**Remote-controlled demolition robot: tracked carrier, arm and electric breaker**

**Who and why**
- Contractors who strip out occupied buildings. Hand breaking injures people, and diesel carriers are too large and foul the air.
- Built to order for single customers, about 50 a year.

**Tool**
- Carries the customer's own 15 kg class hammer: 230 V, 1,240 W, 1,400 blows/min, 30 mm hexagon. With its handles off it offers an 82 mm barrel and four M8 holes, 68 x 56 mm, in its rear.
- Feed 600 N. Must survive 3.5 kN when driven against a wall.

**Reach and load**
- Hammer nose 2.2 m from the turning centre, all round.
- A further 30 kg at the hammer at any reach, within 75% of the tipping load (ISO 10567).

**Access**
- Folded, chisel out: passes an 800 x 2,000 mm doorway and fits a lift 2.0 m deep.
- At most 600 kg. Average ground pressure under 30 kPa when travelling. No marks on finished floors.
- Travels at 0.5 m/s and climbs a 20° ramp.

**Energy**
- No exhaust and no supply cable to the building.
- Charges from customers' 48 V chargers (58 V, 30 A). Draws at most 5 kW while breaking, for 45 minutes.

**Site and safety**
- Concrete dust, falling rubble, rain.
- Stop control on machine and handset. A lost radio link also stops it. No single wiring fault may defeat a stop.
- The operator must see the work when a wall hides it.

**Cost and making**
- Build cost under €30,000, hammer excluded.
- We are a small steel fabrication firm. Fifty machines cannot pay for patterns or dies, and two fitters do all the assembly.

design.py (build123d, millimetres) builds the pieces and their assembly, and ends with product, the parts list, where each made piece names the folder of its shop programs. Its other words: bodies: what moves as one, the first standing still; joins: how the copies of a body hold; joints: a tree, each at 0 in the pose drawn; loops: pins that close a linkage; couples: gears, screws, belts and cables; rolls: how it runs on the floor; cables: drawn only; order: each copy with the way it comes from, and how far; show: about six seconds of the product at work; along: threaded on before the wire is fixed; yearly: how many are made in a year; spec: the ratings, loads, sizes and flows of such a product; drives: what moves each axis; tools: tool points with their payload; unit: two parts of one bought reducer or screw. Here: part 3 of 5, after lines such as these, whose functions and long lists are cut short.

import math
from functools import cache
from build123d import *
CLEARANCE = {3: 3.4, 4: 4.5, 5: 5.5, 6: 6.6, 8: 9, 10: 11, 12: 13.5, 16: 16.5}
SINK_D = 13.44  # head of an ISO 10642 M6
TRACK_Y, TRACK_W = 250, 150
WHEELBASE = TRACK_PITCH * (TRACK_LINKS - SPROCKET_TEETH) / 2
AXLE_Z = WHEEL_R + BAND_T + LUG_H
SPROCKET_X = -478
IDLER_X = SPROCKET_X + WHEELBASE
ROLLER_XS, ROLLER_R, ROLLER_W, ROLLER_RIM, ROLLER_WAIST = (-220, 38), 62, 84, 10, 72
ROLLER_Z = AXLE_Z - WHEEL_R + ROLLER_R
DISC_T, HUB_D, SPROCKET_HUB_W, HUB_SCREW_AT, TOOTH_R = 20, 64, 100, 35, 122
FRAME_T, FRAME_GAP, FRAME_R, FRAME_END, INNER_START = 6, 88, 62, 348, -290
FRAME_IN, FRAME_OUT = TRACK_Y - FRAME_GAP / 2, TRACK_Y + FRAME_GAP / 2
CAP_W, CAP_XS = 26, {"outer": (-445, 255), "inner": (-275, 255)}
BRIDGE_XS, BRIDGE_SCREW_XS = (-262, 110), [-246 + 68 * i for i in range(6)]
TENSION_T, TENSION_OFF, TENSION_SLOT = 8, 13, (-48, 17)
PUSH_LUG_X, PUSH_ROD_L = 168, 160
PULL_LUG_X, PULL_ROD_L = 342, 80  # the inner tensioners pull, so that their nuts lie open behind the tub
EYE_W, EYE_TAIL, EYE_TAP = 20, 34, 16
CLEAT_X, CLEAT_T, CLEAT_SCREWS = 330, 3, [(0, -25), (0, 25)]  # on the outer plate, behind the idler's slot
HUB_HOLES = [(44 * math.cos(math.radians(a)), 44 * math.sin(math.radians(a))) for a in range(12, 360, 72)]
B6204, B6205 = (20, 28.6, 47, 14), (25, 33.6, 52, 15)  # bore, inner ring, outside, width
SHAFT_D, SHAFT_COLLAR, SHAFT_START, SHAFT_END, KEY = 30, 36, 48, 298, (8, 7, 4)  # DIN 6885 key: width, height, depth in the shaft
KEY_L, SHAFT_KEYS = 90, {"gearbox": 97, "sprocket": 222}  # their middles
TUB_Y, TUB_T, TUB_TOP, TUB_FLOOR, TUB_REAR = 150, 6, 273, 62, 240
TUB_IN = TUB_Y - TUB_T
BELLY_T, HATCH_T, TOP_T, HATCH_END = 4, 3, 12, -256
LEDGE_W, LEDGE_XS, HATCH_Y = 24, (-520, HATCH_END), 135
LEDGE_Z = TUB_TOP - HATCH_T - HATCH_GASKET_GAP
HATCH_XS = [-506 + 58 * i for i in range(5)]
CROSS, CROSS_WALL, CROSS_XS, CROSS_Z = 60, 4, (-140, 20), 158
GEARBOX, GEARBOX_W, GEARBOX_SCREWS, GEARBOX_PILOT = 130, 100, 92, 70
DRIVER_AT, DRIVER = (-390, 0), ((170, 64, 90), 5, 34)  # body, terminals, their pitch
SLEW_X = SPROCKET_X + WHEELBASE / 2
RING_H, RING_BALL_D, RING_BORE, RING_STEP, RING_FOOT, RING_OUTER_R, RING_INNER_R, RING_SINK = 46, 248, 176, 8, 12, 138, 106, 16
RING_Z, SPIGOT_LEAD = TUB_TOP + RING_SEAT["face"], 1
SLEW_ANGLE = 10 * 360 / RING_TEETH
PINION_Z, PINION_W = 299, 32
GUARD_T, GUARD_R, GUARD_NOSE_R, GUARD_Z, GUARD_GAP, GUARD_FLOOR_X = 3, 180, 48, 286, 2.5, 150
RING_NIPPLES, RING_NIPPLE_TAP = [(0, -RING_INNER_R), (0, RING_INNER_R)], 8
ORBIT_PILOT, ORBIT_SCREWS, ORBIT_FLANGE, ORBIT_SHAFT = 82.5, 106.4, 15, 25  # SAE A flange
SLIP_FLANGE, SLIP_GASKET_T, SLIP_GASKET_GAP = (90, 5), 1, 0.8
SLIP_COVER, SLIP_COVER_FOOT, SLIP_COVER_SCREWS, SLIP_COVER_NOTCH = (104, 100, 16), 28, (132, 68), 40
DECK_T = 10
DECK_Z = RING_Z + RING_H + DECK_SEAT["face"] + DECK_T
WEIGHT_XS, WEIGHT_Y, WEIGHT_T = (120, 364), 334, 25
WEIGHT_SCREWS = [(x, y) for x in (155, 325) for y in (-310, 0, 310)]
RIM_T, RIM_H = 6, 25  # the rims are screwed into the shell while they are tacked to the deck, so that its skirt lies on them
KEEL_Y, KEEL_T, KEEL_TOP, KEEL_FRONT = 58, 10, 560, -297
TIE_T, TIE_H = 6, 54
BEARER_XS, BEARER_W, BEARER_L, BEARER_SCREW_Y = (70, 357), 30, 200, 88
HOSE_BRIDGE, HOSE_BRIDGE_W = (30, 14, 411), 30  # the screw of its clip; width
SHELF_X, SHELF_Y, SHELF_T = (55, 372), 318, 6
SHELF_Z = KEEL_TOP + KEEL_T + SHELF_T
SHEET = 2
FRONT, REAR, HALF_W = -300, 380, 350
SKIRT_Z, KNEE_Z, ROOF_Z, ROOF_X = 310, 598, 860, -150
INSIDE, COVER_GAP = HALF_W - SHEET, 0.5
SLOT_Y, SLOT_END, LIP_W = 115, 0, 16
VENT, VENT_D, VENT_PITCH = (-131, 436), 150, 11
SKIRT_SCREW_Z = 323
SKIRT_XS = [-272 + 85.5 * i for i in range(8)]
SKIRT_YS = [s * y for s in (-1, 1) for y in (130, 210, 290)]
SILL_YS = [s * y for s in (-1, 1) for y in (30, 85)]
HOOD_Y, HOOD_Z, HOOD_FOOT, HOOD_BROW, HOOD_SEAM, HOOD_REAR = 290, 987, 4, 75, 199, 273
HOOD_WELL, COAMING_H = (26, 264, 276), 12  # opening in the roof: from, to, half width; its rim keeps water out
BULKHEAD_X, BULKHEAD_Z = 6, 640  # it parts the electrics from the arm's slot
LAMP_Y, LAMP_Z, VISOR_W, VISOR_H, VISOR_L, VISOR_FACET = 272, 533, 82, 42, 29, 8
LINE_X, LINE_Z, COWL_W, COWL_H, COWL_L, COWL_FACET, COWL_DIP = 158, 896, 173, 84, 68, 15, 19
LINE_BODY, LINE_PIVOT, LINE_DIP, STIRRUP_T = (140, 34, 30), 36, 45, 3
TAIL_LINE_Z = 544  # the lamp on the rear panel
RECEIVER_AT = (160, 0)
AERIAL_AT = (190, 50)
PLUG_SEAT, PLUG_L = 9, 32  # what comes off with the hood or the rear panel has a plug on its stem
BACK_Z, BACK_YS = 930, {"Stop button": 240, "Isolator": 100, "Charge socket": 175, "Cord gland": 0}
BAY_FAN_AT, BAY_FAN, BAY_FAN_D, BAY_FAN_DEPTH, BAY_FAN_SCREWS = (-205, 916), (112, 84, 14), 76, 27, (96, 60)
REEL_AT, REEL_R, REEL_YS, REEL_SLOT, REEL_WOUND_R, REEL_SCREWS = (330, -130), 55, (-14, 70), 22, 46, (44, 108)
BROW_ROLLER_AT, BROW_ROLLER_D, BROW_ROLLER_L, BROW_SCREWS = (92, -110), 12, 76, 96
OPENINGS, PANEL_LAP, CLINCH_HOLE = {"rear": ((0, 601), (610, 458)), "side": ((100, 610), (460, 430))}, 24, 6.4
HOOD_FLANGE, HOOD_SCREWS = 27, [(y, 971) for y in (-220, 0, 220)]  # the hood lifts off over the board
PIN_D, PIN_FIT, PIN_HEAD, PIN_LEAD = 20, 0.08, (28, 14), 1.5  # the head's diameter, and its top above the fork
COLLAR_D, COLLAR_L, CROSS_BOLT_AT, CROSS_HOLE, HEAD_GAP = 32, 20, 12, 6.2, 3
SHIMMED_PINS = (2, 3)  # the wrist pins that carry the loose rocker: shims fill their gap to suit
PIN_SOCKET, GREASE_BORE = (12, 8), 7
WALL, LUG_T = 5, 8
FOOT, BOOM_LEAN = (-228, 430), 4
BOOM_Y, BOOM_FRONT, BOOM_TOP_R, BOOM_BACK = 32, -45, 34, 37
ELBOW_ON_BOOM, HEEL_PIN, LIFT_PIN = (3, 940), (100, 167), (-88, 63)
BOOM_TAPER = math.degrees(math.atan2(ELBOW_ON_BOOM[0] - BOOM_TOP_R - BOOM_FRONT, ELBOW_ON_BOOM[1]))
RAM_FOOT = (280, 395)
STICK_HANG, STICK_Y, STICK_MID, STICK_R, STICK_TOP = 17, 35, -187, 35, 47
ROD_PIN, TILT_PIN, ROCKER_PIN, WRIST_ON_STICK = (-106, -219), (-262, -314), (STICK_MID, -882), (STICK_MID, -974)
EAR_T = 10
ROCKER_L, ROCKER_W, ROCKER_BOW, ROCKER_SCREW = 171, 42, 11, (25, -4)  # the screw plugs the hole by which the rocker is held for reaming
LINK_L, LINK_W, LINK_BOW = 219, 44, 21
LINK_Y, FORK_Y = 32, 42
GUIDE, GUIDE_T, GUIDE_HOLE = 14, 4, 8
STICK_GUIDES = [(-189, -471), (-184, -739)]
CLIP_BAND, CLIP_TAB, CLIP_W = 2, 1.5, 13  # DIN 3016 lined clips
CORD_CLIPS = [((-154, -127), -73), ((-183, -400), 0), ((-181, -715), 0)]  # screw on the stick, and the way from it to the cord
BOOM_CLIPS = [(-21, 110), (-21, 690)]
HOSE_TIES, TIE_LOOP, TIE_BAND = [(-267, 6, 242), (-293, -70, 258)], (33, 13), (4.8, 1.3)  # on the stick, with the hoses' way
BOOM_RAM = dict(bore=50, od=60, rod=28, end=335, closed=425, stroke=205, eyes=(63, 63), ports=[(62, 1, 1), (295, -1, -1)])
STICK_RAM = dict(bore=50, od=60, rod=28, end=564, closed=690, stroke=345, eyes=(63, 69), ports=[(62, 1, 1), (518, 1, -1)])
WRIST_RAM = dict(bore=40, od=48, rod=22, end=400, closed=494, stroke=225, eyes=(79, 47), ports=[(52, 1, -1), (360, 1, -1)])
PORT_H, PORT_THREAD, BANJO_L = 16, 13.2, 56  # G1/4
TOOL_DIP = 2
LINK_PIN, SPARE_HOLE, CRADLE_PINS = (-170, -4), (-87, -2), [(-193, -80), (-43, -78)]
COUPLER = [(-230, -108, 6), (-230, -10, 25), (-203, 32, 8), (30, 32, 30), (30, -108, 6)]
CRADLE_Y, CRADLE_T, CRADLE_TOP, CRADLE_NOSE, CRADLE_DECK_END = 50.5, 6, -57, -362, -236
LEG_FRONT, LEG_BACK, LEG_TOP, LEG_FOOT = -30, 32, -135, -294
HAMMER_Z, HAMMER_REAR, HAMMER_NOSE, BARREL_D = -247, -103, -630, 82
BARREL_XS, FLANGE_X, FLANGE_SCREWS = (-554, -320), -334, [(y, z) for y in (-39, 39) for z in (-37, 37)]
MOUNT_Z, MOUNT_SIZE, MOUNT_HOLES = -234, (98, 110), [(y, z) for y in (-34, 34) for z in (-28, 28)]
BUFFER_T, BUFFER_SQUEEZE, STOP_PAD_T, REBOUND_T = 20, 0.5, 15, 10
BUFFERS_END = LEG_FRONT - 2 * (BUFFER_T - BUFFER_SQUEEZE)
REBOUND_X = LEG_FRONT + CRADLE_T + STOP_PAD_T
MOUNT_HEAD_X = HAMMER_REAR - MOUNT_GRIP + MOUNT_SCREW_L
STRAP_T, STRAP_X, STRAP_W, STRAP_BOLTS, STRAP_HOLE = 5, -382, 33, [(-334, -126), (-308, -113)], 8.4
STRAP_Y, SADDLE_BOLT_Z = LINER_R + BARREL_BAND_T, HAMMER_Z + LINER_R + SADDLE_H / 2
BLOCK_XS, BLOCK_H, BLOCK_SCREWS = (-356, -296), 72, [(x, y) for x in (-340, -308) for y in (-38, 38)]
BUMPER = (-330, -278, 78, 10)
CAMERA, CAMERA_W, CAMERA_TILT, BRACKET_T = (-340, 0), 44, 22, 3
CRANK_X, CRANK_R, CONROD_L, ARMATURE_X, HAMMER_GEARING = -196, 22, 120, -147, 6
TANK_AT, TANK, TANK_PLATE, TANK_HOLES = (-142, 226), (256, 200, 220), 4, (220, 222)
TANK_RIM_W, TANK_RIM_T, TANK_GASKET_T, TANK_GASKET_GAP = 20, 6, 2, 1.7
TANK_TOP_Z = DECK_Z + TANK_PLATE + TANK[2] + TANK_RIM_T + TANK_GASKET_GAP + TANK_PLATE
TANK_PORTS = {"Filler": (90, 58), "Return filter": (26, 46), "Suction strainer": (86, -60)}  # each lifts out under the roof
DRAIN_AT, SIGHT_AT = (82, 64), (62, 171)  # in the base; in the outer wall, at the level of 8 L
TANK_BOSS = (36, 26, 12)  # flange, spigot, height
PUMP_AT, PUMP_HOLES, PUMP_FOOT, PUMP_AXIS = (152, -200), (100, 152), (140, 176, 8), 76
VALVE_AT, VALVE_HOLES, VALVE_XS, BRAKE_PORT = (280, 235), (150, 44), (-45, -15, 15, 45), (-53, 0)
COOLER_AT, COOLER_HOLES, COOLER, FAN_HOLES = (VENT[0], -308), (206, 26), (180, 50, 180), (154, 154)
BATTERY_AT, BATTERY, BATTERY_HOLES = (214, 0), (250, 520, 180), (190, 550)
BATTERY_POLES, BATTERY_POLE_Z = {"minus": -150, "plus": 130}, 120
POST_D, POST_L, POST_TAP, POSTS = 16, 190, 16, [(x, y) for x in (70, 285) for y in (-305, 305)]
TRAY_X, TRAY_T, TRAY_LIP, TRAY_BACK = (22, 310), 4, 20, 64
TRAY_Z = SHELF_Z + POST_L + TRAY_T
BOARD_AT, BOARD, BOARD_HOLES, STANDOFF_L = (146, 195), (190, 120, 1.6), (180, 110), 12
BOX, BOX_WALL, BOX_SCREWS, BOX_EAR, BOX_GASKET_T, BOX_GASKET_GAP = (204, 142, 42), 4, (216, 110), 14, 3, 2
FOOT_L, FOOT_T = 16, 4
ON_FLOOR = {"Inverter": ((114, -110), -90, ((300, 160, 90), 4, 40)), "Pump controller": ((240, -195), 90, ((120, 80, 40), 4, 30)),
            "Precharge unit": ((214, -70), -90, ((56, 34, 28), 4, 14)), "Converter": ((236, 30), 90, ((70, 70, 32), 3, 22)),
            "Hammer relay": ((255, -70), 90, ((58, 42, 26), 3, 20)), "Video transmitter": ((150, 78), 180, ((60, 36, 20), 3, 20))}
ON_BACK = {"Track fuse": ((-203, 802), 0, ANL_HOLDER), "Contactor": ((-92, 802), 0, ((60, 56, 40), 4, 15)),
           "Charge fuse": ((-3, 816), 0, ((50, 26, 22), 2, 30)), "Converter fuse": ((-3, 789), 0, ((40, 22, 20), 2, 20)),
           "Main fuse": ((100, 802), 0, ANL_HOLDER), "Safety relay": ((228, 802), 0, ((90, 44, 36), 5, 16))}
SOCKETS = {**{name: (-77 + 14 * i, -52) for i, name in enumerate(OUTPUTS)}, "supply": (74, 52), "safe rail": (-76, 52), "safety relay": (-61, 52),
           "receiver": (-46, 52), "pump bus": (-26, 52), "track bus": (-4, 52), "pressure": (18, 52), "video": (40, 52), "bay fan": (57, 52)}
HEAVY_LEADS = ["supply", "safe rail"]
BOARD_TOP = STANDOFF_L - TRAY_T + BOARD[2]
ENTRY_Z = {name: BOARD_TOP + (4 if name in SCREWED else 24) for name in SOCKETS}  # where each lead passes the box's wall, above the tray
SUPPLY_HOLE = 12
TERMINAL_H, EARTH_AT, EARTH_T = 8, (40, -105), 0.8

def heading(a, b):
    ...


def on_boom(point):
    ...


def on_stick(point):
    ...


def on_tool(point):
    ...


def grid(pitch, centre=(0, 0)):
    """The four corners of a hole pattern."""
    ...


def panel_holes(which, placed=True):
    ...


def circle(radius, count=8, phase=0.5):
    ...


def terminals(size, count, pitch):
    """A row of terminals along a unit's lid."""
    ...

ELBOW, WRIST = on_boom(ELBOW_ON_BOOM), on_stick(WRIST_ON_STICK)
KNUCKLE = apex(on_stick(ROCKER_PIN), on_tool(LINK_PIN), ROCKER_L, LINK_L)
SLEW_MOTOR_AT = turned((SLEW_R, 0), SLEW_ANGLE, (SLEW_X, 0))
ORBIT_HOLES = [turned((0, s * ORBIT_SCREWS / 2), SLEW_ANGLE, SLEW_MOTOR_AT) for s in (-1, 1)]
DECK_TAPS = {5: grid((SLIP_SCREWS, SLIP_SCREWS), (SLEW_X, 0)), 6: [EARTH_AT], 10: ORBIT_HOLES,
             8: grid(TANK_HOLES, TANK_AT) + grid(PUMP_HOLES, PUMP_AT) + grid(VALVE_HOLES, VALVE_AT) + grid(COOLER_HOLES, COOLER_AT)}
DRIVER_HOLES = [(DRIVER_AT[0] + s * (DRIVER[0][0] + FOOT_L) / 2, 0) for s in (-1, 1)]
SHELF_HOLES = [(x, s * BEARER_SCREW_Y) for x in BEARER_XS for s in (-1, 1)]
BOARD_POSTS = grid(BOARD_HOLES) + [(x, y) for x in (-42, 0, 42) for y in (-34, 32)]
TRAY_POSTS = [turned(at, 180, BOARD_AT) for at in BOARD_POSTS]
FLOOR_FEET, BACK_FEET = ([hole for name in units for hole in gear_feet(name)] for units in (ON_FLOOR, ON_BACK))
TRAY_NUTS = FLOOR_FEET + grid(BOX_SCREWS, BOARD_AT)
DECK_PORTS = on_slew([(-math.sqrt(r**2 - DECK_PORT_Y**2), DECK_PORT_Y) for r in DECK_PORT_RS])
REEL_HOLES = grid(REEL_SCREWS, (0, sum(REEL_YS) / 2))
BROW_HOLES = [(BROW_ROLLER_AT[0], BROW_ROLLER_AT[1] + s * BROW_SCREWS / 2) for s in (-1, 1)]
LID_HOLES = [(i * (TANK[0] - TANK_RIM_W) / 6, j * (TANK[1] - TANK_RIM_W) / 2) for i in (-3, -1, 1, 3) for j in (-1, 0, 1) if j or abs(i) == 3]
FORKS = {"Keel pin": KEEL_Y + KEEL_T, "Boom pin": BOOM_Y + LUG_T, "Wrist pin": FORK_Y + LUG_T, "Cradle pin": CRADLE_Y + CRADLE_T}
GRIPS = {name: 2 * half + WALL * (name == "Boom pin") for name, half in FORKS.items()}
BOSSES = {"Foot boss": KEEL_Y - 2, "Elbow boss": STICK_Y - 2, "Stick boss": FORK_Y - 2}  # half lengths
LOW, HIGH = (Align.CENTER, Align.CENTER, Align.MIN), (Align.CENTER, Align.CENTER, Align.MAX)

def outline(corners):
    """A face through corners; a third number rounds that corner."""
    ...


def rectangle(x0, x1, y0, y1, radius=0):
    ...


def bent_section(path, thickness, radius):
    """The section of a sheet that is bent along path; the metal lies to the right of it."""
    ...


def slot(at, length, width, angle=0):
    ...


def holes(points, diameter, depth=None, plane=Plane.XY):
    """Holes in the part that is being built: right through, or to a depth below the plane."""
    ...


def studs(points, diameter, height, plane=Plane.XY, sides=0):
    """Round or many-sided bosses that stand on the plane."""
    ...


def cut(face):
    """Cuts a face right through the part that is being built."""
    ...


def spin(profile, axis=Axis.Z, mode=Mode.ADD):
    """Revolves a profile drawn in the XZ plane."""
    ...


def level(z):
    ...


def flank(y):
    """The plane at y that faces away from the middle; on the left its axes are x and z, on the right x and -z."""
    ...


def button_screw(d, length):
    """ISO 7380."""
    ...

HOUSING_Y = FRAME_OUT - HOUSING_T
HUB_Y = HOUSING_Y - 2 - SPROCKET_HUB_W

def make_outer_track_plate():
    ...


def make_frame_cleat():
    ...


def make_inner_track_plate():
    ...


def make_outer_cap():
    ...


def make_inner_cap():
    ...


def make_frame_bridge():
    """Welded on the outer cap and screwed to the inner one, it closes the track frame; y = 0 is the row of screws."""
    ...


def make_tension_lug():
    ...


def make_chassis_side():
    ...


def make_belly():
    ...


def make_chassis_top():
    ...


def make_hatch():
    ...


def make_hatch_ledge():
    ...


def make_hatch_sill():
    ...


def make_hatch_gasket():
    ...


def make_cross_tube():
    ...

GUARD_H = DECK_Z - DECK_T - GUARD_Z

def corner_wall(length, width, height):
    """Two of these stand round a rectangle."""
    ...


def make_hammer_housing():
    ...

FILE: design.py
def make_hammer_motor():
    with BuildPart() as motor:
        with Locations((ARMATURE_X, 0, -56)):
            Cylinder(55, 62, align=HIGH)
        chamfer(motor.edges().group_by(Axis.Z)[0], 14)
        extrude(Plane.XZ * outline([(-214, -56), (-214, -78, 20), (-180, -108), (-180, -56)]), 30, both=True)
        studs([(ARMATURE_X + 5, -83)], 34, 116, Plane.XZ.offset(-58))
        for s in (-1, 1):
            studs([(ARMATURE_X + 5, s * 83)], 20, 3, flank(s * 58))
            extrude(flank(s * 61) * slot((ARMATURE_X + 5, s * 83), 16, 2.5, 30), -2, mode=Mode.SUBTRACT)
        extrude(Plane.XZ * rectangle(HAMMER_REAR - 10, -45, -86, -56, 5), 36, both=True)
        add(make_hammer_housing(), mode=Mode.SUBTRACT)
        holes([(ARMATURE_X, 0)], 14.1, 69, level(-44))
        holes([(ARMATURE_X, 0)], 56, 40.2, level(-63.9))
    return motor.part


def make_hammer_armature():
    with BuildPart() as armature:
        spin([(0, -112), (7, -112), (7, -104), (27, -104), (27, -64), (7, -64), (7, -26), (0, -26)])
    return armature.part


def make_hammer_crank():
    with BuildPart() as crank:
        spin([(0, -53.9), (10, -53.9), (10, -39.9), (41.8, -39.9), (41.8, -26), (33, -26), (33, -8), (0, -8)])
        studs([(CRANK_R, 0)], 14, 16, level(-8))
        studs([(CRANK_R, 0)], 20, 3, level(8))
    return crank.part


def make_hammer_conrod():
    with BuildPart() as rod:
        extrude(slot((-CONROD_L / 2, 0), CONROD_L + 12, 12), 7.9, both=True)
        studs([(0, 0), (-CONROD_L, 0)], 24, 15.8, level(-7.9))
        holes([(0, 0), (-CONROD_L, 0)], 14.1)
    return rod.part


def make_hammer_piston():
    with BuildPart() as piston:
        studs([(0, 0)], 44.1, 46, Plane.YZ.offset(-34))
        extrude(level(-8) * rectangle(-14, 14, -23, 23), 16, mode=Mode.SUBTRACT)
        studs([(0, 0)], 14, 20, level(-10))
    return piston.part


def make_hammer_striker():
    with BuildPart() as striker:
        spin([(-550, 0), (-550, 12.05), (-504, 12.05), (-504, 22.05), (-424, 22.05), (-424, 0)], Axis.X)
    return striker.part


# ---- Hydraulic unit
def tank_outline(inset=0, radius=2 * SHEET):
    x, y = TANK[0] / 2 - inset, TANK[1] / 2 - inset
    return rectangle(-x, x, -y, y, radius)


def make_tank_base():
    with BuildPart() as base:
        extrude(tank_outline(-TANK_PLATE), TANK_PLATE)
        for s in (-1, 1):
            extrude(slot((s * TANK_HOLES[0] / 2, 0), TANK_HOLES[1] + 20, 26, 90), TANK_PLATE)
        holes(grid(TANK_HOLES), CLEARANCE[8])
        holes([DRAIN_AT], TANK_BOSS[1] + 0.3)
    return base.part


def make_tank_wall():
    with BuildPart() as wall:
        corner_wall(*TANK)
    return wall.part


def make_tank_outer_wall():
    with BuildPart() as wall:
        corner_wall(*TANK)
        holes([SIGHT_AT], TANK_BOSS[1] + 0.3, plane=Plane.XZ)
    return wall.part


def tank_frame(thickness, hole):
    with BuildPart() as frame:
        extrude(tank_outline(), thickness)
        cut(tank_outline(TANK_RIM_W, 10))
        holes(LID_HOLES, hole)
    return frame.part


def make_tank_rim():
    return tank_frame(TANK_RIM_T, 6)


def make_tank_gasket():
    return tank_frame(TANK_GASKET_T, CLEARANCE[6])


def make_tank_lid():
    """It comes off, so that the tank can be cleaned."""
    with BuildPart() as lid:
        extrude(tank_outline(), TANK_PLATE)
        holes(list(TANK_PORTS.values()), TANK_BOSS[1] + 0.3)
        holes(LID_HOLES, CLEARANCE[6])
    return lid.part


def tank_boss_profile():
    flange, spigot, height = TANK_BOSS
    return [(9, -TANK_PLATE), (spigot / 2, -TANK_PLATE), (spigot / 2, 0), (flange / 2, 0), (flange / 2, height - 1), (flange / 2 - 1, height), (9, height)]


def make_tank_boss():
    with BuildPart() as part:
        spin(tank_boss_profile())
    return part.part


def tank_fitting(diameter, height, dip, mouth=None):
    """Screws into an M18 x 1.5 boss; a tube may dip into the oil, and a hose meets it at its mouth."""
    with BuildPart() as fitting:
        studs([(0, 0)], 27, 10, sides=6)
        spin([(0, -12 - dip), (7, -12 - dip), (7, -12), (9, -12), (9, 10), (diameter / 2, 10), (diameter / 2, height, 5), (0, height)] if dip else
             [(0, -12), (9, -12), (9, 10), (diameter / 2, 10), (diameter / 2, height, 5), (0, height)])
        holes([(0, 0)], 12, dip + height + 6, level(height - 6))
        if mouth:
            holes([(0, 0)], 12, diameter / 2, mouth)
    return fitting.part


def tank_plug(window=0):
    """Screws into an M18 x 1.5 boss; the sight glass has a window in its head."""
    with BuildPart() as plug:
        studs([(0, 0)], 18, -12)
        studs([(0, 0)], 24, 7, sides=6)
        if window:
            holes([(0, 0)], window, 1, level(7))
    return plug.part


def make_pump_unit():
    """Motor, coupling bell and gear pump on one foot."""
    with BuildPart() as unit:
        extrude(rectangle(-PUMP_FOOT[0] / 2, PUMP_FOOT[0] / 2, -PUMP_FOOT[1] / 2, PUMP_FOOT[1] / 2, 6), PUMP_FOOT[2])
        extrude(rectangle(-60, 60, -35, 35), 26)
        revolve(Pos(0, 0, PUMP_AXIS) * outline([(-130, 0), (-130, 40), (-100, 65), (110, 65, 14), (110, 0)]), Axis((0, 0, PUMP_AXIS), (1, 0, 0)))
        extrude(Plane.YZ.offset(-130) * rectangle(-40, 40, PUMP_AXIS - 45, PUMP_AXIS + 45, 16), -80)
        studs([(-190, 0), (-150, 0)], 24, 12, level(PUMP_AXIS + 45), sides=6)
        studs([(-70, 0)], 24, 16, level(PUMP_AXIS + 60))
        holes(grid(PUMP_HOLES), CLEARANCE[8])
    return unit.part


def make_valve_bank():
    """Inlet block with relief and brake port, and four proportional sections, each with two work ports and their reliefs."""
    with BuildPart() as valve:
        extrude(rectangle(-85, 85, -35, 35, 4), 12)
        extrude(rectangle(-62, 62, -35, 35, 2), 90)
        studs([(x, 60) for x in VALVE_XS], 27, 190, Plane.XZ.offset(-95))
        studs([(x, y) for x in VALVE_XS for y in (-18, 18)], 17, 12, level(90), sides=6)
        studs([(0, 40), (0, 72)], 22, -14, Plane.YZ.offset(-62), sides=6)
        studs([BRAKE_PORT], 14, 12, level(90), sides=6)
        studs([(x, 28) for x in VALVE_XS], 19, 110, Plane.XZ.offset(-55), sides=6)
        studs([(0, 36)], 22, 20, Plane.YZ.offset(62), sides=6)
        extrude(level(56) * rectangle(62, 84, -12, 12, 3), 46)
        holes(grid(VALVE_HOLES), CLEARANCE[8])
    return valve.part


def make_cooler():
    length, width, height = COOLER
    with BuildPart() as cooler:
        Box(length + 48, width, FOOT_T, align=LOW)
        Box(length, width, height, align=LOW)
        with Locations(*[(0, 0, 26 + 12 * i) for i in range(12)]):
            Box(length - 44, width, 5, mode=Mode.SUBTRACT)
        studs([(s * (length / 2 - 12), 0) for s in (-1, 1)], 19, 14, level(height), sides=6)
        holes(grid(COOLER_HOLES), CLEARANCE[8])
        holes([(x, height / 2 + z) for x, z in grid(FAN_HOLES)], 4, -12, Plane.XZ.offset(-width / 2))
    return cooler.part


def make_fan():
    with BuildPart() as fan:
        extrude(rectangle(-85, 85, -85, 85, 8), 4)
        studs([(0, 0)], 164, 38)
        holes([(0, 0)], 158)
        studs([(0, 0)], 60, 38)
        with Locations((0, 0, 36)):
            Box(160, 6, 4)
            Box(6, 160, 4)
        with Locations((0, 0, 17)), PolarLocations(50, 7):
            Box(50, 30, 2, rotation=(35, 0, 0))
        holes(grid(FAN_HOLES), CLEARANCE[4])
    return fan.part


# ---- Electrics
def make_shelf():
    with BuildPart() as shelf:
        extrude(rectangle(*SHELF_X, -SHELF_Y, SHELF_Y, 6), SHELF_T)
        with Locations(*[(x, y, SHELF_T) for x, y in SHELF_HOLES]):
            CounterSinkHole(CLEARANCE[6] / 2, SINK_D / 2, counter_sink_angle=90)
        holes(grid(BATTERY_HOLES, BATTERY_AT), CLEARANCE[8])
        for y in (-170, 0, 170):
            cut(Pos(BATTERY_AT[0], y) * rectangle(-85, 85, -60, 60, 25))
    return shelf.part


def make_tray_post():
    with BuildPart() as post:
        studs([(0, 0)], POST_D, POST_L)
        holes([(0, 0)], 8, POST_TAP, level(POST_L))
    return post.part


def make_battery():
    length, width, height = BATTERY
    with BuildPart() as battery:
        extrude(rectangle(-length / 2, length / 2, -width / 2, width / 2, 8), height)
        Box(BATTERY_HOLES[0] + 30, BATTERY_HOLES[1] + 24, FOOT_T, align=LOW)
        studs([(y, BATTERY_POLE_Z) for y in BATTERY_POLES.values()], 22, 22, Plane.YZ.offset(length / 2))
        holes(grid(BATTERY_HOLES), CLEARANCE[8])
    return battery.part


def make_tray():
    front, back = TRAY_X
    with BuildPart() as tray:
        extrude(Plane.XZ * bent_section([(back, TRAY_BACK), (back, 0), (front, 0), (front, TRAY_LIP)], TRAY_T, TRAY_T), SHELF_Y, both=True)
        holes(POSTS, CLEARANCE[8])
        holes(TRAY_NUTS, CLINCH_HOLE)
        holes([(y, z - TRAY_Z + TRAY_T) for y, z in BACK_FEET], CLINCH_HOLE, TRAY_T, Plane.YZ.offset(back))
        holes(TRAY_POSTS, 4.2)
    return tray.part


def box_plate(thickness, window=True):
    """The outline of the controller's box, with its four ears."""
    x, y = BOX[0] / 2, BOX[1] / 2
    extrude(rectangle(-x, x, -y, y, 6), thickness)
    for s in (-1, 1):
        extrude(slot((0, s * BOX_SCREWS[1] / 2), BOX_SCREWS[0] + BOX_EAR, BOX_EAR), thickness)
    holes(grid(BOX_SCREWS), CLEARANCE[5])
    if window:
        cut(rectangle(BOX_WALL - x, x - BOX_WALL, BOX_WALL - y, y - BOX_WALL, 2))


def entry(name):
    """Where a lead passes the box's wall, in the box's frame; z points inward."""
    x, y = SOCKETS[name]
    side = math.copysign(1, y)
    return Plane((x, side * BOX[1] / 2, ENTRY_Z[name] - BOX_GASKET_GAP), x_dir=(1, 0, 0), z_dir=(0, -side, 0))


def make_controller_box():
    """Four walls, sealed to the tray and to the lid; each lead comes in through a grommet."""
    with BuildPart() as box:
        box_plate(BOX[2])
        for name in SOCKETS:
            holes([(0, 0)], SUPPLY_HOLE if name in HEAVY_LEADS else GUIDE_HOLE, -BOX_WALL, entry(name))
    return box.part


def make_box_gasket():
    with BuildPart() as gasket:
        box_plate(BOX_GASKET_T)
    return gasket.part


def make_box_lid():
    with BuildPart() as lid:
        box_plate(SHEET, window=False)
    return lid.part


def make_controller_board():
    with BuildPart() as board:
        extrude(rectangle(-BOARD[0] / 2, BOARD[0] / 2, -BOARD[1] / 2, BOARD[1] / 2), BOARD[2])
        holes(BOARD_POSTS, 3.2)
    return board.part


def make_earth_lug():
    with BuildPart() as lug:
        studs([(0, 0)], 11, EARTH_T)
        extrude(rectangle(-2, 2, 0, 10), EARTH_T)
        studs([(0, 2.3)], 4.6, -8, Plane.XZ.offset(-8))
        holes([(0, 0)], 6.5)
    return lug.part


def boxed_unit(size, count, pitch, screw=5):
    """A bought unit: a sealed case with two feet, a row of booted terminals and, if it is wide, cooling ribs."""
    length, width, height = size
    with BuildPart() as unit:
        extrude(rectangle(-length / 2, length / 2, -width / 2, width / 2, 3), height)
        Box(length + 2 * FOOT_L, min(width - 8, 40), FOOT_T, align=LOW)
        if width > 60:
            with Locations((0, -10, height)), GridLocations(1, 10, 1, int(width - 30) // 10):
                Box(length, 5, 12, mode=Mode.SUBTRACT)
        studs(terminals(size, count, pitch), 9, TERMINAL_H, level(height))
        holes([(s * (length + FOOT_L) / 2, 0) for s in (-1, 1)], CLEARANCE[screw])
    return unit.part


# ---- Where each copy stands
SIDES = (-1, 1)
BOOM = Pos(FOOT[0], 0, FOOT[1]) * Rot(0, BOOM_LEAN, 0)
STICK = Pos(ELBOW[0], 0, ELBOW[1]) * Rot(0, STICK_HANG, 0)
TOOL = Pos(WRIST[0], 0, WRIST[1]) * Rot(0, -TOOL_DIP, 0)
HAMMER = TOOL * Pos(0, 0, HAMMER_Z)
SLEW_MOTOR = Pos(*SLEW_MOTOR_AT, DECK_Z) * Rot(0, 0, SLEW_ANGLE)
SLEW, GUARD = Pos(SLEW_X, 0, 0), Pos(SLEW_X, 0, GUARD_Z) * Rot(0, 0, SLEW_ANGLE)
TANK_FLOOR, TANK_TOP = Pos(*TANK_AT, DECK_Z + TANK_PLATE), Pos(*TANK_AT, TANK_TOP_Z)
BOX_AT = Pos(*BOARD_AT, TRAY_Z + BOX_GASKET_GAP) * Rot(0, 0, 180)
CAMERA_AT = TOOL * Pos(CAMERA[0], 0, CAMERA[1]) * Rot(0, -CAMERA_TILT, 0)
FAN = Pos(COOLER_AT[0], COOLER_AT[1] + COOLER[1] / 2, DECK_Z + COOLER[2] / 2) * Rot(-90, 0, 0)


def upright(y):
    """Stands a flat piece up so that its sketch is x and z; it lies from y toward the left."""
    return Pos(0, y, 0) * Rot(90, 0, 0)


def pair(inside, thickness, frame=Pos()):
    return [frame * upright(-inside), frame * upright(inside + thickness)]


def crosswise(x):
    """Stands a flat piece up so that its sketch is y and z; it lies from x toward the rear."""
    return Location(Plane.YZ.offset(x))


def outward(at, y):
    """On the side of the machine, z pointing away from the middle."""
    return Pos(at[0], y, at[1]) * Rot(math.copysign(90, -y), 0, 0)


def forward(x, y, z):
    return Location(Plane((x, y, z), x_dir=(0, -1, 0), z_dir=(-1, 0, 0)))


def rearward(x, y, z):
    return Location(Plane((x, y, z), x_dir=(0, 1, 0), z_dir=(1, 0, 0)))


def both(at, y):
    return [outward(at, s * y) for s in SIDES]


def standing(points, z, frame=Pos()):
    return [frame * Pos(x, y, z) for x, y in points]


def between(a, b):
    """At a, with x toward b."""
    return Pos(a[0], 0, a[1]) * Rot(0, -heading(a, b), 0)


SPROCKET = (SPROCKET_X, AXLE_Z)
IDLERS = both((IDLER_X, AXLE_Z), TRACK_Y)
ROLLERS = [outward((x, ROLLER_Z), s * TRACK_Y) for s in SIDES for x in ROLLER_XS]
WHEEL_BEARINGS = [wheel * flip * Pos(0, 0, ROLLER_W / 2 - B6204[3]) for wheel in ROLLERS + IDLERS for flip in (Rot(0, 0, 0), Rot(180, 0, 0))]
SHAFTS = [at * Pos(0, 0, -1) for at in both(SPROCKET, 1)]
FRAME_FACES = [Pos(0, 0, FRAME_GAP / 2 + FRAME_T), Rot(180, 0, 0) * Pos(0, 0, FRAME_GAP / 2 + FRAME_T)]
AXLE_ENDS = [wheel * face for wheel in ROLLERS + IDLERS for face in FRAME_FACES]
EYES = [end * Rot(0, 0, turn) for end, turn in zip(AXLE_ENDS[8:], 2 * (0, 180))]
TENSIONERS = [eye * Pos(-abs(x - IDLER_X), 0, 0) for eye, x in zip(EYES, 2 * (PUSH_LUG_X, PULL_LUG_X))]
RODS = [eye * Pos(EYE_TAP - EYE_TAIL, 0, TENSION_OFF) * Rot(0, 90, 0) for eye in EYES]
RAMS = {"Boom": (BOOM_RAM, RAM_FOOT, on_boom(HEEL_PIN)), "Stick": (STICK_RAM, on_boom(LIFT_PIN), on_stick(ROD_PIN)), "Wrist": (WRIST_RAM, on_stick(TILT_PIN), KNUCKLE)}
BARRELS = {name: between(base, eye) * Rot(0, 90, 0) for name, (_, base, eye) in RAMS.items()}

# Each pin's place, the way its cross bolt's head faces, and the plate that carries its collar
PINS = {"Keel pin": [(FOOT, 90, "Keel"), (RAM_FOOT, 90, "Keel")],
        "Boom pin": [(on_boom(HEEL_PIN), 90, "Boom cheek"), (on_boom(LIFT_PIN), 90, "Boom cheek"), (ELBOW, 90, "Stick side"), (on_stick(ROD_PIN), 0, "Stick side")],
        "Wrist pin": [(on_stick(TILT_PIN), 180, "Stick ear"), (on_stick(ROCKER_PIN), 90, "Rocker"), (KNUCKLE, 90, "Rocker"), (WRIST, 0, "Coupler plate"),
                      (on_tool(LINK_PIN), 180, "Coupler plate")],
        "Cradle pin": [(on_tool(at), -90, "Cradle side") for at in CRADLE_PINS]}
HEADS = {name: [outward(at, FORKS[name] - GRIPS[name]) * Rot(0, 0, turn) for at, turn, _ in pins] for name, pins in PINS.items()}
COLLARS = [head * Pos(0, 0, -GRIPS[name]) * Rot(180, 0, 0) for name, heads in HEADS.items() for head in heads]
NIPPLE_SEAT = Pos(0, 0, PIN_HEAD[1] - PIN_SOCKET[1] - 2)
LINK = between(KNUCKLE, on_tool(LINK_PIN))
BACK = {name: rearward(HOOD_REAR, y, BACK_Z) for name, y in BACK_YS.items()}
FRONT_LAMPS = [forward(FRONT, s * LAMP_Y, LAMP_Z) for s in SIDES]
STIRRUPS = [outward((LINE_X, LINE_Z), -HOOD_Y), outward((LINE_X, LINE_Z), HOOD_Y) * Rot(0, 0, 180), rearward(REAR + SHEET, 0, TAIL_LINE_Z)]
RECEIVER, AERIAL, REEL = Pos(*RECEIVER_AT, HOOD_Z), Pos(*AERIAL_AT, HOOD_Z), Pos(*REEL_AT, ROOF_Z)
PANEL_FITTINGS = {**{f"Front lamp-{i + 1}": at for i, at in enumerate(FRONT_LAMPS)}, **{f"Lamp stirrup-{i + 1}": at for i, at in enumerate(STIRRUPS)},
                  "Receiver-1": RECEIVER, "Video aerial-1": AERIAL, **{f"{name}-1": at for name, at in BACK.items()}}
# Where the bay fan and the reel stand on the sheet, over their clinch nuts
UNIT_HOLES = [rearward(HOOD_REAR, *at) for at in grid(BAY_FAN_SCREWS, BAY_FAN_AT)] + standing(REEL_HOLES, 0, REEL)
GEAR_FEET = standing(FLOOR_FEET, TRAY_Z) + [rearward(TRAY_X[1], *at) for at in BACK_FEET]
CAP_Z, BRIDGE_Y = AXLE_Z + FRAME_R - FRAME_T, FRAME_IN + CAP_W / 2
# Where the covers' screws meet the outer face of the sheet that holds their clinch nuts
COVER_HOLES = ([rearward(REAR, *at) for at in panel_holes("rear")] + [outward(at, HALF_W) for at in panel_holes("side")]
               + [rearward(HOOD_REAR - SHEET, *at) for at in HOOD_SCREWS])
GUIDES = [STICK * Pos(-192, -STICK_Y - WALL - EAR_T, -284) * Rot(180, 0, 0), *[STICK * Pos(u, -STICK_Y - WALL, v) * Rot(180, 0, 0) for u, v in STICK_GUIDES],
          TOOL * Pos(-120, -FORK_Y - LUG_T, -40) * Rot(0, 90, 0) * Rot(180, 0, 0)]
CLIPS = {"Cord clip": [STICK * outward(at, -STICK_Y - WALL) * Rot(0, 0, turn) for at, turn in CORD_CLIPS],
         "Hose clip": [Pos(*HOSE_BRIDGE) * Rot(0, 0, 90), *[BOOM * rearward(BOOM_BACK, *at) for at in BOOM_CLIPS]]}
ROCKERS = between(on_stick(ROCKER_PIN), KNUCKLE)
TANK_BOSSES = [*standing(TANK_PORTS.values(), 0, TANK_TOP), TANK_FLOOR * Pos(*DRAIN_AT, -TANK_PLATE) * Rot(180, 0, 0), TANK_FLOOR * outward(SIGHT_AT, TANK[1] / 2)]
TANK_MOUTHS = [at * Pos(0, 0, TANK_BOSS[2]) for at in TANK_BOSSES]
BOX_TOP = TRAY_Z + 2 * BOX_GASKET_GAP + BOX[2]


def on_mount(x):
    return [TOOL * rearward(x, y, MOUNT_Z + z) for y, z in MOUNT_HOLES]


PLACES = {
    "Chassis side": pair(TUB_IN, TUB_T),
    "Belly": [Pos()],
    "Chassis top": [Pos(0, 0, TUB_TOP - TOP_T)],
    "Hatch ledge": [Pos(0, 0, LEDGE_Z) * Rot(180, 0, 0), Pos(0, 0, LEDGE_Z - TUB_T)],
    "Hatch sill": [Pos(0, 0, LEDGE_Z - TUB_T)],
    "Hatch gasket": [Pos(0, 0, LEDGE_Z)],
    "Cross tube": [Pos(x, 0, CROSS_Z) * Rot(90, 0, 0) for x in CROSS_XS],
    "Inner track plate": pair(FRAME_IN - FRAME_T, FRAME_T),
    "Outer track plate": pair(FRAME_OUT, FRAME_T),
    "Frame cleat": both((CLEAT_X, AXLE_Z), FRAME_OUT + FRAME_T),
    "Cleat screw": [screw for at in both((CLEAT_X, AXLE_Z), FRAME_OUT + FRAME_T) for screw in standing(CLEAT_SCREWS, CLEAT_T, at)],
    "Inner cap": [Pos(0, s * BRIDGE_Y, CAP_Z) for s in SIDES],
    "Outer cap": [Pos(0, s * (FRAME_OUT - CAP_W / 2), CAP_Z) for s in SIDES],
    "Frame bridge": [Pos(0, -BRIDGE_Y, CAP_Z + 2 * FRAME_T) * Rot(180, 0, 0), Pos(0, BRIDGE_Y, CAP_Z + FRAME_T)],
    "Bridge screw": standing([(x, s * BRIDGE_Y) for s in SIDES for x in BRIDGE_SCREW_XS], CAP_Z + 2 * FRAME_T),
    "Tension lug": [at * crosswise(-TENSION_T / 2) for at in TENSIONERS],
    "Hatch": [Pos()],
    "Hatch screw": standing([(x, s * HATCH_Y) for x in HATCH_XS for s in SIDES], TUB_TOP),
    "Gearmotor": both(SPROCKET, TUB_IN),
    "Gearmotor screw": [outward(at, s * TUB_Y) for s in SIDES for at in grid((GEARBOX_SCREWS, GEARBOX_SCREWS), SPROCKET)],
    "Track driver": [Pos(*DRIVER_AT, TUB_FLOOR + BELLY_T)],
    "Driver screw": standing(DRIVER_HOLES, TUB_FLOOR + BELLY_T + FOOT_T),
    "Drive shaft": SHAFTS,
    **{f"{name.capitalize()} key": [at * Pos(SHAFT_D / 2 - KEY[2], 0, middle) for at in SHAFTS] for name, middle in SHAFT_KEYS.items()},
    "Sprocket hub": both(SPROCKET, HUB_Y),
    "Hub screw": [at * Pos(SHAFT_D / 2 - KEY[2] + KEY[1] + 12, 0, HUB_SCREW_AT) * Rot(0, 90, 0) for at in both(SPROCKET, HUB_Y)],
    "Sprocket": both(SPROCKET, TRACK_Y - DISC_T / 2),
    "Shim": both(SPROCKET, HOUSING_Y - 2),
    "Shaft bearing": both(SPROCKET, HOUSING_Y),
    "Bearing housing": [outward(SPROCKET, -HOUSING_Y), outward(SPROCKET, HOUSING_Y) * Rot(0, 0, -24)],
    "Housing screw": [outward((SPROCKET_X + x, AXLE_Z + z), s * (FRAME_OUT + FRAME_T)) for s in SIDES for x, z in HUB_HOLES],
    "Roller": ROLLERS,
    "Idler hub": IDLERS,
    "Idler": [at * Pos(0, 0, -DISC_T / 2) for at in IDLERS],
    "Wheel bearing": WHEEL_BEARINGS,
    "Axle spacer": [at * Pos(0, 0, B6204[3]) for at in WHEEL_BEARINGS],
    "Axle washer": AXLE_ENDS[:8:2] + AXLE_ENDS[8:],
    "Roller nut": [at * Pos(0, 0, 3) for at in AXLE_ENDS[:8:2]],
    "Weld nut": AXLE_ENDS[1:8:2],
    "Tension eye": [at * Pos(0, 0, 3) for at in EYES],
    "Tension rod": RODS[::2],
    "Pull rod": RODS[1::2],
    "Idler nut": [at * Pos(0, 0, 3 + EYE_W) for at in AXLE_ENDS[8:]],
    "Tension nut": [at * Pos(0, 0, TENSION_OFF) * Rot(0, s * 90, 0) * Pos(0, 0, TENSION_T / 2) for at in TENSIONERS for s in SIDES],
    "Track": [Pos(SPROCKET_X + WHEELBASE / 2, s * TRACK_Y, AXLE_Z) for s in SIDES],
    "Ring seat": [SLEW * Pos(0, 0, TUB_TOP)],
    "Gear pan": [SLEW * Pos(0, 0, GUARD_Z - GUARD_GAP - GUARD_T)],
    "Guard seal": [SLEW * Pos(0, 0, GUARD_Z - GUARD_GAP)],
    "Ring nipple": standing(RING_NIPPLES, RING_Z + RING_H, SLEW),
    "Deck plug": standing(DECK_PORTS, DECK_Z),
    "Slew ring": [SLEW * Pos(0, 0, RING_Z)],
    "Ring screw": standing(circle(RING_OUTER_R), RING_Z + RING_H - RING_STEP - RING_SINK, SLEW),
    "Deck screw": standing(circle(RING_INNER_R), DECK_Z, SLEW),
    "Deck seat": [SLEW * Pos(0, 0, DECK_Z - DECK_T) * Rot(180, 0, 0)],
    "Gear guard": [GUARD * Pos(0, 0, GUARD_H / 2) * Rot(turn, 0, 0) for turn in (0, 180)],
    "Guard floor": [GUARD],
    "Counterweight": [Pos(0, 0, DECK_Z - DECK_T - WEIGHT_T)],
    "Counterweight screw": standing(WEIGHT_SCREWS, DECK_Z),
    "Slew motor": [SLEW_MOTOR],
    "Slew motor screw": standing(ORBIT_HOLES, DECK_Z + ORBIT_FLANGE),
    "Slew pinion": [SLEW_MOTOR * Pos(0, 0, PINION_Z - DECK_Z)],
    "Pinion key": [SLEW_MOTOR * Pos(ORBIT_SHAFT / 2 - KEY[2], 0, PINION_Z + PINION_W / 2 - DECK_Z)],
    "Pinion washer": [Pos(*SLEW_MOTOR_AT, PINION_Z) * Rot(180, 0, 0)],
    "Pinion screw": [Pos(*SLEW_MOTOR_AT, PINION_Z - 3) * Rot(180, 0, 0)],
    "Slip ring": [SLEW * Pos(0, 0, DECK_Z + SLIP_GASKET_GAP)],
    "Slip ring screw": standing(DECK_TAPS[5], DECK_Z + SLIP_GASKET_GAP + SLIP_FLANGE[1]),
    "Slip ring gasket": [SLEW * Pos(0, 0, DECK_Z)],
    "Slip ring cover": [SLEW * Pos(0, 0, DECK_Z)],
    "Cover screw": standing(grid(SLIP_COVER_SCREWS), DECK_Z + SHEET, SLEW),
    "Deck": [Pos(0, 0, DECK_Z - DECK_T)],
    "Side rim": pair(INSIDE - RIM_T, RIM_T),
    "End rim": [crosswise(FRONT + SHEET), crosswise(REAR - SHEET - RIM_T)],
    "Keel": pair(KEEL_Y, KEEL_T),
    "Keel tie": [Pos(0, 0, DECK_Z) * crosswise(KEEL_FRONT)],
    "Shelf bearer": [Pos(x, 0, KEEL_TOP) for x in BEARER_XS],
    "Ram lug": pair(BOOM_Y, KEEL_T),
    "Hose bridge": [Pos(HOSE_BRIDGE[0], 0, HOSE_BRIDGE[2] - TIE_T)],
    "Earth washer": [Pos(*EARTH_AT, DECK_Z)],
    "Earth lug": [Pos(*EARTH_AT, DECK_Z + EARTH_T)],
    "Earth screw": [Pos(*EARTH_AT, DECK_Z + 2 * EARTH_T)],
    "Skin": [Pos()],
    "Left wall": [upright(-INSIDE)],
    "Right wall": [upright(HALF_W)],
    "Rear wall": [crosswise(REAR - SHEET)],
    "Service panel": [rearward(REAR, *OPENINGS["rear"][0])],
    "Side panel": [outward(OPENINGS["side"][0], HALF_W) * Rot(0, 0, 180)],
    "Clinch nut": [at * Pos(0, 0, -SHEET) * Rot(180, 0, 0) for at in UNIT_HOLES + COVER_HOLES],
    "Vent grille": [outward(VENT, SHEET - INSIDE)],
    "Slot lip": pair(SLOT_Y, SHEET),
    "Slot sill": [crosswise(FRONT)],
    "Bulkhead": [crosswise(BULKHEAD_X)],
    "Coaming": [Pos((HOOD_WELL[0] + HOOD_WELL[1]) / 2, 0, ROOF_Z) * Rot(0, 0, turn) for turn in (0, 180)],
    "Hood": [Pos()],
    "Hood cheek": pair(HOOD_Y - SHEET, SHEET),
    "Lamp cowl": [at * Pos(0, ROOF_Z - LINE_Z, 0) for at in STIRRUPS],
    "Front lamp": FRONT_LAMPS,
    "Lamp stirrup": STIRRUPS,
    "Line lamp": [at * Pos(0, 0, LINE_PIVOT) * Rot(LINE_DIP, 0, 0) for at in STIRRUPS],
    "Lamp screw": [at * Pos(s * (LINE_BODY[0] / 2 + STIRRUP_T), 0, LINE_PIVOT) * Rot(0, s * 90, 0) for at in STIRRUPS for s in SIDES],
    "Panel plug": [at * Pos(0, 0, -PLUG_SEAT) for at in (STIRRUPS[2], RECEIVER)],
    "Aerial plug": [AERIAL * Pos(0, 0, -PLUG_SEAT)],
    "Bay fan": [rearward(HOOD_REAR, *BAY_FAN_AT)],
    "Cord reel": [REEL],
    "Brow roller": [Pos(*BROW_ROLLER_AT, HOOD_Z)],
    "Brow nut": [at * Pos(0, 0, -SHEET) * Rot(180, 0, 0) for at in standing(BROW_HOLES, HOOD_Z)],
    "Brow screw": standing(BROW_HOLES, HOOD_Z + FOOT_T),
    "Unit screw": [at * Pos(0, 0, FOOT_T) for at in UNIT_HOLES],
    "Receiver": [RECEIVER],
    "Video aerial": [AERIAL],
    **{name: [at] for name, at in BACK.items()},
    "Panel nut": [at * Rot(180, 0, 0) * Pos(0, 0, SHEET) for at in PANEL_FITTINGS.values()],
    "Skirt screw": [outward((x, SKIRT_SCREW_Z), s * HALF_W) for s in SIDES for x in SKIRT_XS]
    + [way(x, y, SKIRT_SCREW_Z) for way, x in ((forward, FRONT), (rearward, REAR)) for y in SKIRT_YS] + [forward(FRONT, y, SKIRT_SCREW_Z) for y in SILL_YS],
    "Service screw": [at * Pos(0, 0, SHEET) for at in COVER_HOLES],
    "Boom side": pair(BOOM_Y - WALL, WALL, BOOM),
    "Boom front": [BOOM * Pos(BOOM_FRONT, 0, 0) * Rot(0, BOOM_TAPER, 0) * crosswise(0)],
    "Boom back": [BOOM * crosswise(BOOM_BACK - WALL)],
    "Boom cheek": pair(BOOM_Y, LUG_T, BOOM),
    "Foot boss": [between(FOOT, ELBOW) * upright(0)],
    "Elbow boss": [between(ELBOW, FOOT) * upright(0)],
    "Stick boss": [Pos(x, 0, z) * upright(0) for x, z in (on_stick(ROCKER_PIN), WRIST, on_tool(LINK_PIN))],
    "Bush": both(FOOT, BOSSES["Foot boss"]) + both(ELBOW, BOSSES["Elbow boss"])
    + [at for p in (on_stick(ROCKER_PIN), WRIST, on_tool(LINK_PIN)) for at in both(p, BOSSES["Stick boss"])],
    "Link bush": both(KNUCKLE, LINK_Y + LUG_T),
    "Stick side": pair(STICK_Y, WALL, STICK),
    "Stick back": [STICK],
    "Stick belly": [STICK],
    "Stick ear": pair(STICK_Y + WALL, EAR_T, STICK),
    "Cable guide": GUIDES,
    "Grommet": [at * Pos(0, GUIDE / 2, 0) for at in GUIDES] + [BOX_AT * Location(entry(name)) for name in SOCKETS if name not in HEAVY_LEADS],
    "Supply grommet": [BOX_AT * Location(entry(name)) for name in HEAVY_LEADS],
    "Hose tie": [STICK * Pos(u, 0, v) * Rot(0, -way, 0) * crosswise(0) for u, v, way in HOSE_TIES],
    **CLIPS,
    "Clip screw": [at * Pos(0, 0, CLIP_TAB) for clips in CLIPS.values() for at in clips],
    "Rocker": pair(FORK_Y, LUG_T, ROCKERS),
    "Rocker screw": [ROCKERS * outward(ROCKER_SCREW, -FORK_Y - LUG_T)],
    "Link plate": pair(LINK_Y, LUG_T, LINK),
    "Link doubler": pair(LINK_Y - LUG_T, LUG_T, LINK),
    "Link web": [LINK * Pos(78, 0, -LINK_BOW - 14)],
    **HEADS,
    "Pin doubler": [at * Pos(0, 0, -WALL) for at in HEADS["Boom pin"]],
    "Pin shims": [HEADS["Wrist pin"][n - 1] for n in SHIMMED_PINS],
    "Pin collar": COLLARS,
    "Cross bolt": [at * Pos(COLLAR_D / 2, 0, CROSS_BOLT_AT) * Rot(0, 90, 0) for at in COLLARS],
    "Cross bolt nut": [at * Pos(-COLLAR_D / 2, 0, CROSS_BOLT_AT) * Rot(0, -90, 0) for at in COLLARS],
    "Angle nipple": [at * NIPPLE_SEAT * Rot(0, 0, turn) for at, turn in zip(HEADS["Keel pin"], (90, -90))],  # toward the slot and the rear panel
    "Grease nipple": [at * NIPPLE_SEAT for at in HEADS["Boom pin"] + HEADS["Wrist pin"]],
    **{f"{name} ram barrel": [at] for name, at in BARRELS.items()},
    **{f"{name} ram rod": [BARRELS[name] * Pos(0, 0, math.dist(base, eye))] for name, (_, base, eye) in RAMS.items()},
    "Banjo": [BARRELS[name] * Location(Plane((way * (ram["od"] / 2 + PORT_H), 0, along), x_dir=(0, 0, tail), z_dir=(way, 0, 0)))
              for name, (ram, _, _) in RAMS.items() for along, way, tail in ram["ports"]],
    "Coupler plate": pair(FORK_Y, LUG_T, TOOL),
    "Coupler tie": [TOOL * Pos(0, 0, COUPLER[0][1] + 4)],
    "Cradle side": pair(CRADLE_Y, CRADLE_T, TOOL),
    "Cradle deck": [TOOL * Pos(0, 0, CRADLE_TOP - CRADLE_T)],
    "Cradle nose": [TOOL * crosswise(CRADLE_NOSE)],
    "Cradle leg plate": [TOOL * crosswise(x) for x in (LEG_FRONT, LEG_BACK - CRADLE_T)],
    "Leg bush": on_mount(LEG_FRONT),
    "Leg sleeve": on_mount(BUFFERS_END),
    "Rebound plate": [TOOL * crosswise(REBOUND_X)],
    "Rear sleeve": on_mount(REBOUND_X + REBOUND_T),
    "Mount screw": on_mount(MOUNT_HEAD_X),
    "Buffer": [TOOL * crosswise(x) for x in (LEG_FRONT + BUFFER_SQUEEZE - BUFFER_T, BUFFERS_END - BUFFER_SQUEEZE)],
    "Stop pad": [TOOL * crosswise(x - STOP_PAD_T) for x in (REBOUND_X, LEG_BACK - CRADLE_T)],
    "Hammer adapter": [TOOL * crosswise(HAMMER_REAR)],
    "Nose block": [TOOL],
    "Block screw": [TOOL * Pos(x, y, CRADLE_TOP + BRACKET_T * (x == CAMERA[0])) for x, y in BLOCK_SCREWS],
    "Bumper": [TOOL * Pos(0, 0, CRADLE_TOP - CRADLE_T - BLOCK_H - BUMPER[3])],
    "Barrel liner": [HAMMER * Pos(STRAP_X, 0, 0) * Rot(0, 0, turn) for turn in (180, 0)],
    "Saddle": [TOOL * Pos(STRAP_X, 0, SADDLE_BOLT_Z)],
    "Barrel strap": pair(STRAP_Y, STRAP_T, TOOL),
    "Strap screw": [TOOL * at for p in ((STRAP_X, SADDLE_BOLT_Z), *STRAP_BOLTS) for at in both(p, STRAP_Y + STRAP_T)],
    "Camera bracket": [TOOL * Pos(CAMERA[0], 0, CRADLE_TOP) * Rot(0, 0, turn) for turn in (180, 0)],
    "Camera": [CAMERA_AT],
    "Camera lens": [CAMERA_AT * forward(-13, 0, 26)],
    "Camera screw": [TOOL * at for at in both(CAMERA, CAMERA_W / 2 + BRACKET_T)],
    "Hammer": [HAMMER],
    "Hammer screw": [HAMMER * forward(FLANGE_X, *at) for at in FLANGE_SCREWS],
    "Hammer armature": [HAMMER * Pos(ARMATURE_X, 0, 0)],
    "Hammer crank": [HAMMER * Pos(CRANK_X, 0, 0)],
    "Hammer conrod": [HAMMER * Pos(CRANK_X + CRANK_R, 0, 0)],
    "Hammer piston": [HAMMER * Pos(CRANK_X + CRANK_R - CONROD_L, 0, 0)],
    "Tank base": [Pos(*TANK_AT, DECK_Z)],
    "Tank outer wall": [TANK_FLOOR],
    "Tank wall": [TANK_FLOOR * Rot(0, 0, 180)],
    "Tank rim": [TANK_FLOOR * Pos(0, 0, TANK[2])],
    "Tank gasket": [TANK_FLOOR * Pos(0, 0, TANK[2] + TANK_RIM_T)],
    "Tank lid": [TANK_TOP * Pos(0, 0, -TANK_PLATE)],
    "Lid screw": standing(LID_HOLES, 0, TANK_TOP),
    "Tank boss": TANK_BOSSES,
    **{name: [at * Rot(0, 0, -90)] for name, at in zip([*TANK_PORTS, "Drain plug", "Sight glass"], TANK_MOUTHS)},
    "Pump unit": [Pos(*PUMP_AT, DECK_Z)],
    "Valve bank": [Pos(*VALVE_AT, DECK_Z)],
    "Cooler": [Pos(*COOLER_AT, DECK_Z)],
    "Fan": [FAN],
    "Fan screw": standing(grid(FAN_HOLES), 4, FAN),
    "Pump screw": standing(grid(PUMP_HOLES, PUMP_AT), DECK_Z + PUMP_FOOT[2]),
    "Valve screw": standing(grid(VALVE_HOLES, VALVE_AT), DECK_Z + 12),
    "Foot screw": standing(grid(TANK_HOLES), 0, TANK_FLOOR) + standing(grid(COOLER_HOLES, COOLER_AT), DECK_Z + FOOT_T),
    "Shelf": [Pos(0, 0, SHELF_Z - SHELF_T)],
    "Shelf screw": standing(SHELF_HOLES, SHELF_Z),
    "Tray post": standing(POSTS, SHELF_Z),
    "Battery": [Pos(*BATTERY_AT, SHELF_Z)],
    "Battery screw": standing(grid(BATTERY_HOLES, BATTERY_AT), SHELF_Z + FOOT_T),
    "Battery nut": [at * Rot(180, 0, 0) for at in standing(grid(BATTERY_HOLES, BATTERY_AT), SHELF_Z - SHELF_T)],
    "Tray nut": [at * Pos(0, 0, -TRAY_T) * Rot(180, 0, 0) for at in GEAR_FEET + standing(grid(BOX_SCREWS, BOARD_AT), TRAY_Z)],
    "Tray": [Pos(0, 0, TRAY_Z - TRAY_T)],
    "Tray screw": standing(POSTS, TRAY_Z),
    "Standoff": standing(TRAY_POSTS, TRAY_Z - TRAY_T),
    "Controller board": [BOX_AT * Pos(0, 0, BOARD_TOP - BOARD[2] - BOX_GASKET_GAP)],
    "Board screw": standing(TRAY_POSTS, TRAY_Z + BOARD_TOP),
    "Controller box": [BOX_AT],
    "Box gasket": [Pos(*BOARD_AT, z) for z in (TRAY_Z, BOX_TOP - BOX_GASKET_T)],
    "Box lid": [Pos(*BOARD_AT, BOX_TOP)],
    "Box screw": standing(grid(BOX_SCREWS, BOARD_AT), BOX_TOP + SHEET),
    **{name: [Pos(*at, TRAY_Z) * Rot(0, 0, turn)] for name, (at, turn, _) in ON_FLOOR.items()},
    **{name: [rearward(TRAY_X[1], *at) * Rot(0, 0, turn)] for name, (at, turn, _) in ON_BACK.items()},
    "Switchgear screw": [at * Pos(0, 0, FOOT_T) for at in GEAR_FEET],
}
for name, like in {"Gearmotor output": "Gearmotor", "Roller axle": "Roller", "Idler axle": "Idler hub", "Wheel bearing inner": "Wheel bearing",
                   "Shaft bearing inner": "Shaft bearing", "Slew ring inner": "Slew ring", "Slew motor shaft": "Slew motor", "Slip ring rotor": "Slip ring",
                   "Hood back": "Hood", "Lamp visor": "Front lamp", "Line lamp lens": "Line lamp", "Barrel band": "Nose block", "Hammer barrel": "Hammer",
                   "Hammer holder": "Hammer", "Hammer cover": "Hammer", "Hammer motor": "Hammer", "Hammer striker": "Hammer"}.items():
    PLACES[name] = PLACES[like]


def placed(name, piece):
    return [at * piece for at in PLACES[name]]


if __name__ == "__main__":
    assembly = Compound(children=[
        *placed("Chassis side", make_chassis_side()),  # Chassis side
        *placed("Belly", make_belly()),  # Belly
        *placed("Chassis top", make_chassis_top()),  # Chassis top
        *placed("Hatch ledge", make_hatch_ledge()),  # Hatch ledge
        *placed("Hatch sill", make_hatch_sill()),  # Hatch sill
        *placed("Hatch gasket", make_hatch_gasket()),  # Hatch gasket
        *placed("Cross tube", make_cross_tube()),  # Cross tube
        *placed("Inner track plate", make_inner_track_plate()),  # Inner track plate
        *placed("Outer track plate", make_outer_track_plate()),  # Outer track plate
        *placed("Frame cleat", make_frame_cleat()),  # Frame cleat
        *placed("Cleat screw", button_screw(5, 8)),  # Cleat screw
        *placed("Inner cap", make_inner_cap()),  # Inner cap
        *placed("Outer cap", make_outer_cap()),  # Outer cap
        *placed("Frame bridge", make_frame_bridge()),  # Frame bridge
        *placed("Bridge screw", button_screw(6, 12)),  # Bridge screw
        *placed("Tension lug", make_tension_lug()),  # Tension lug
        *placed("Hatch", make_hatch()),  # Hatch
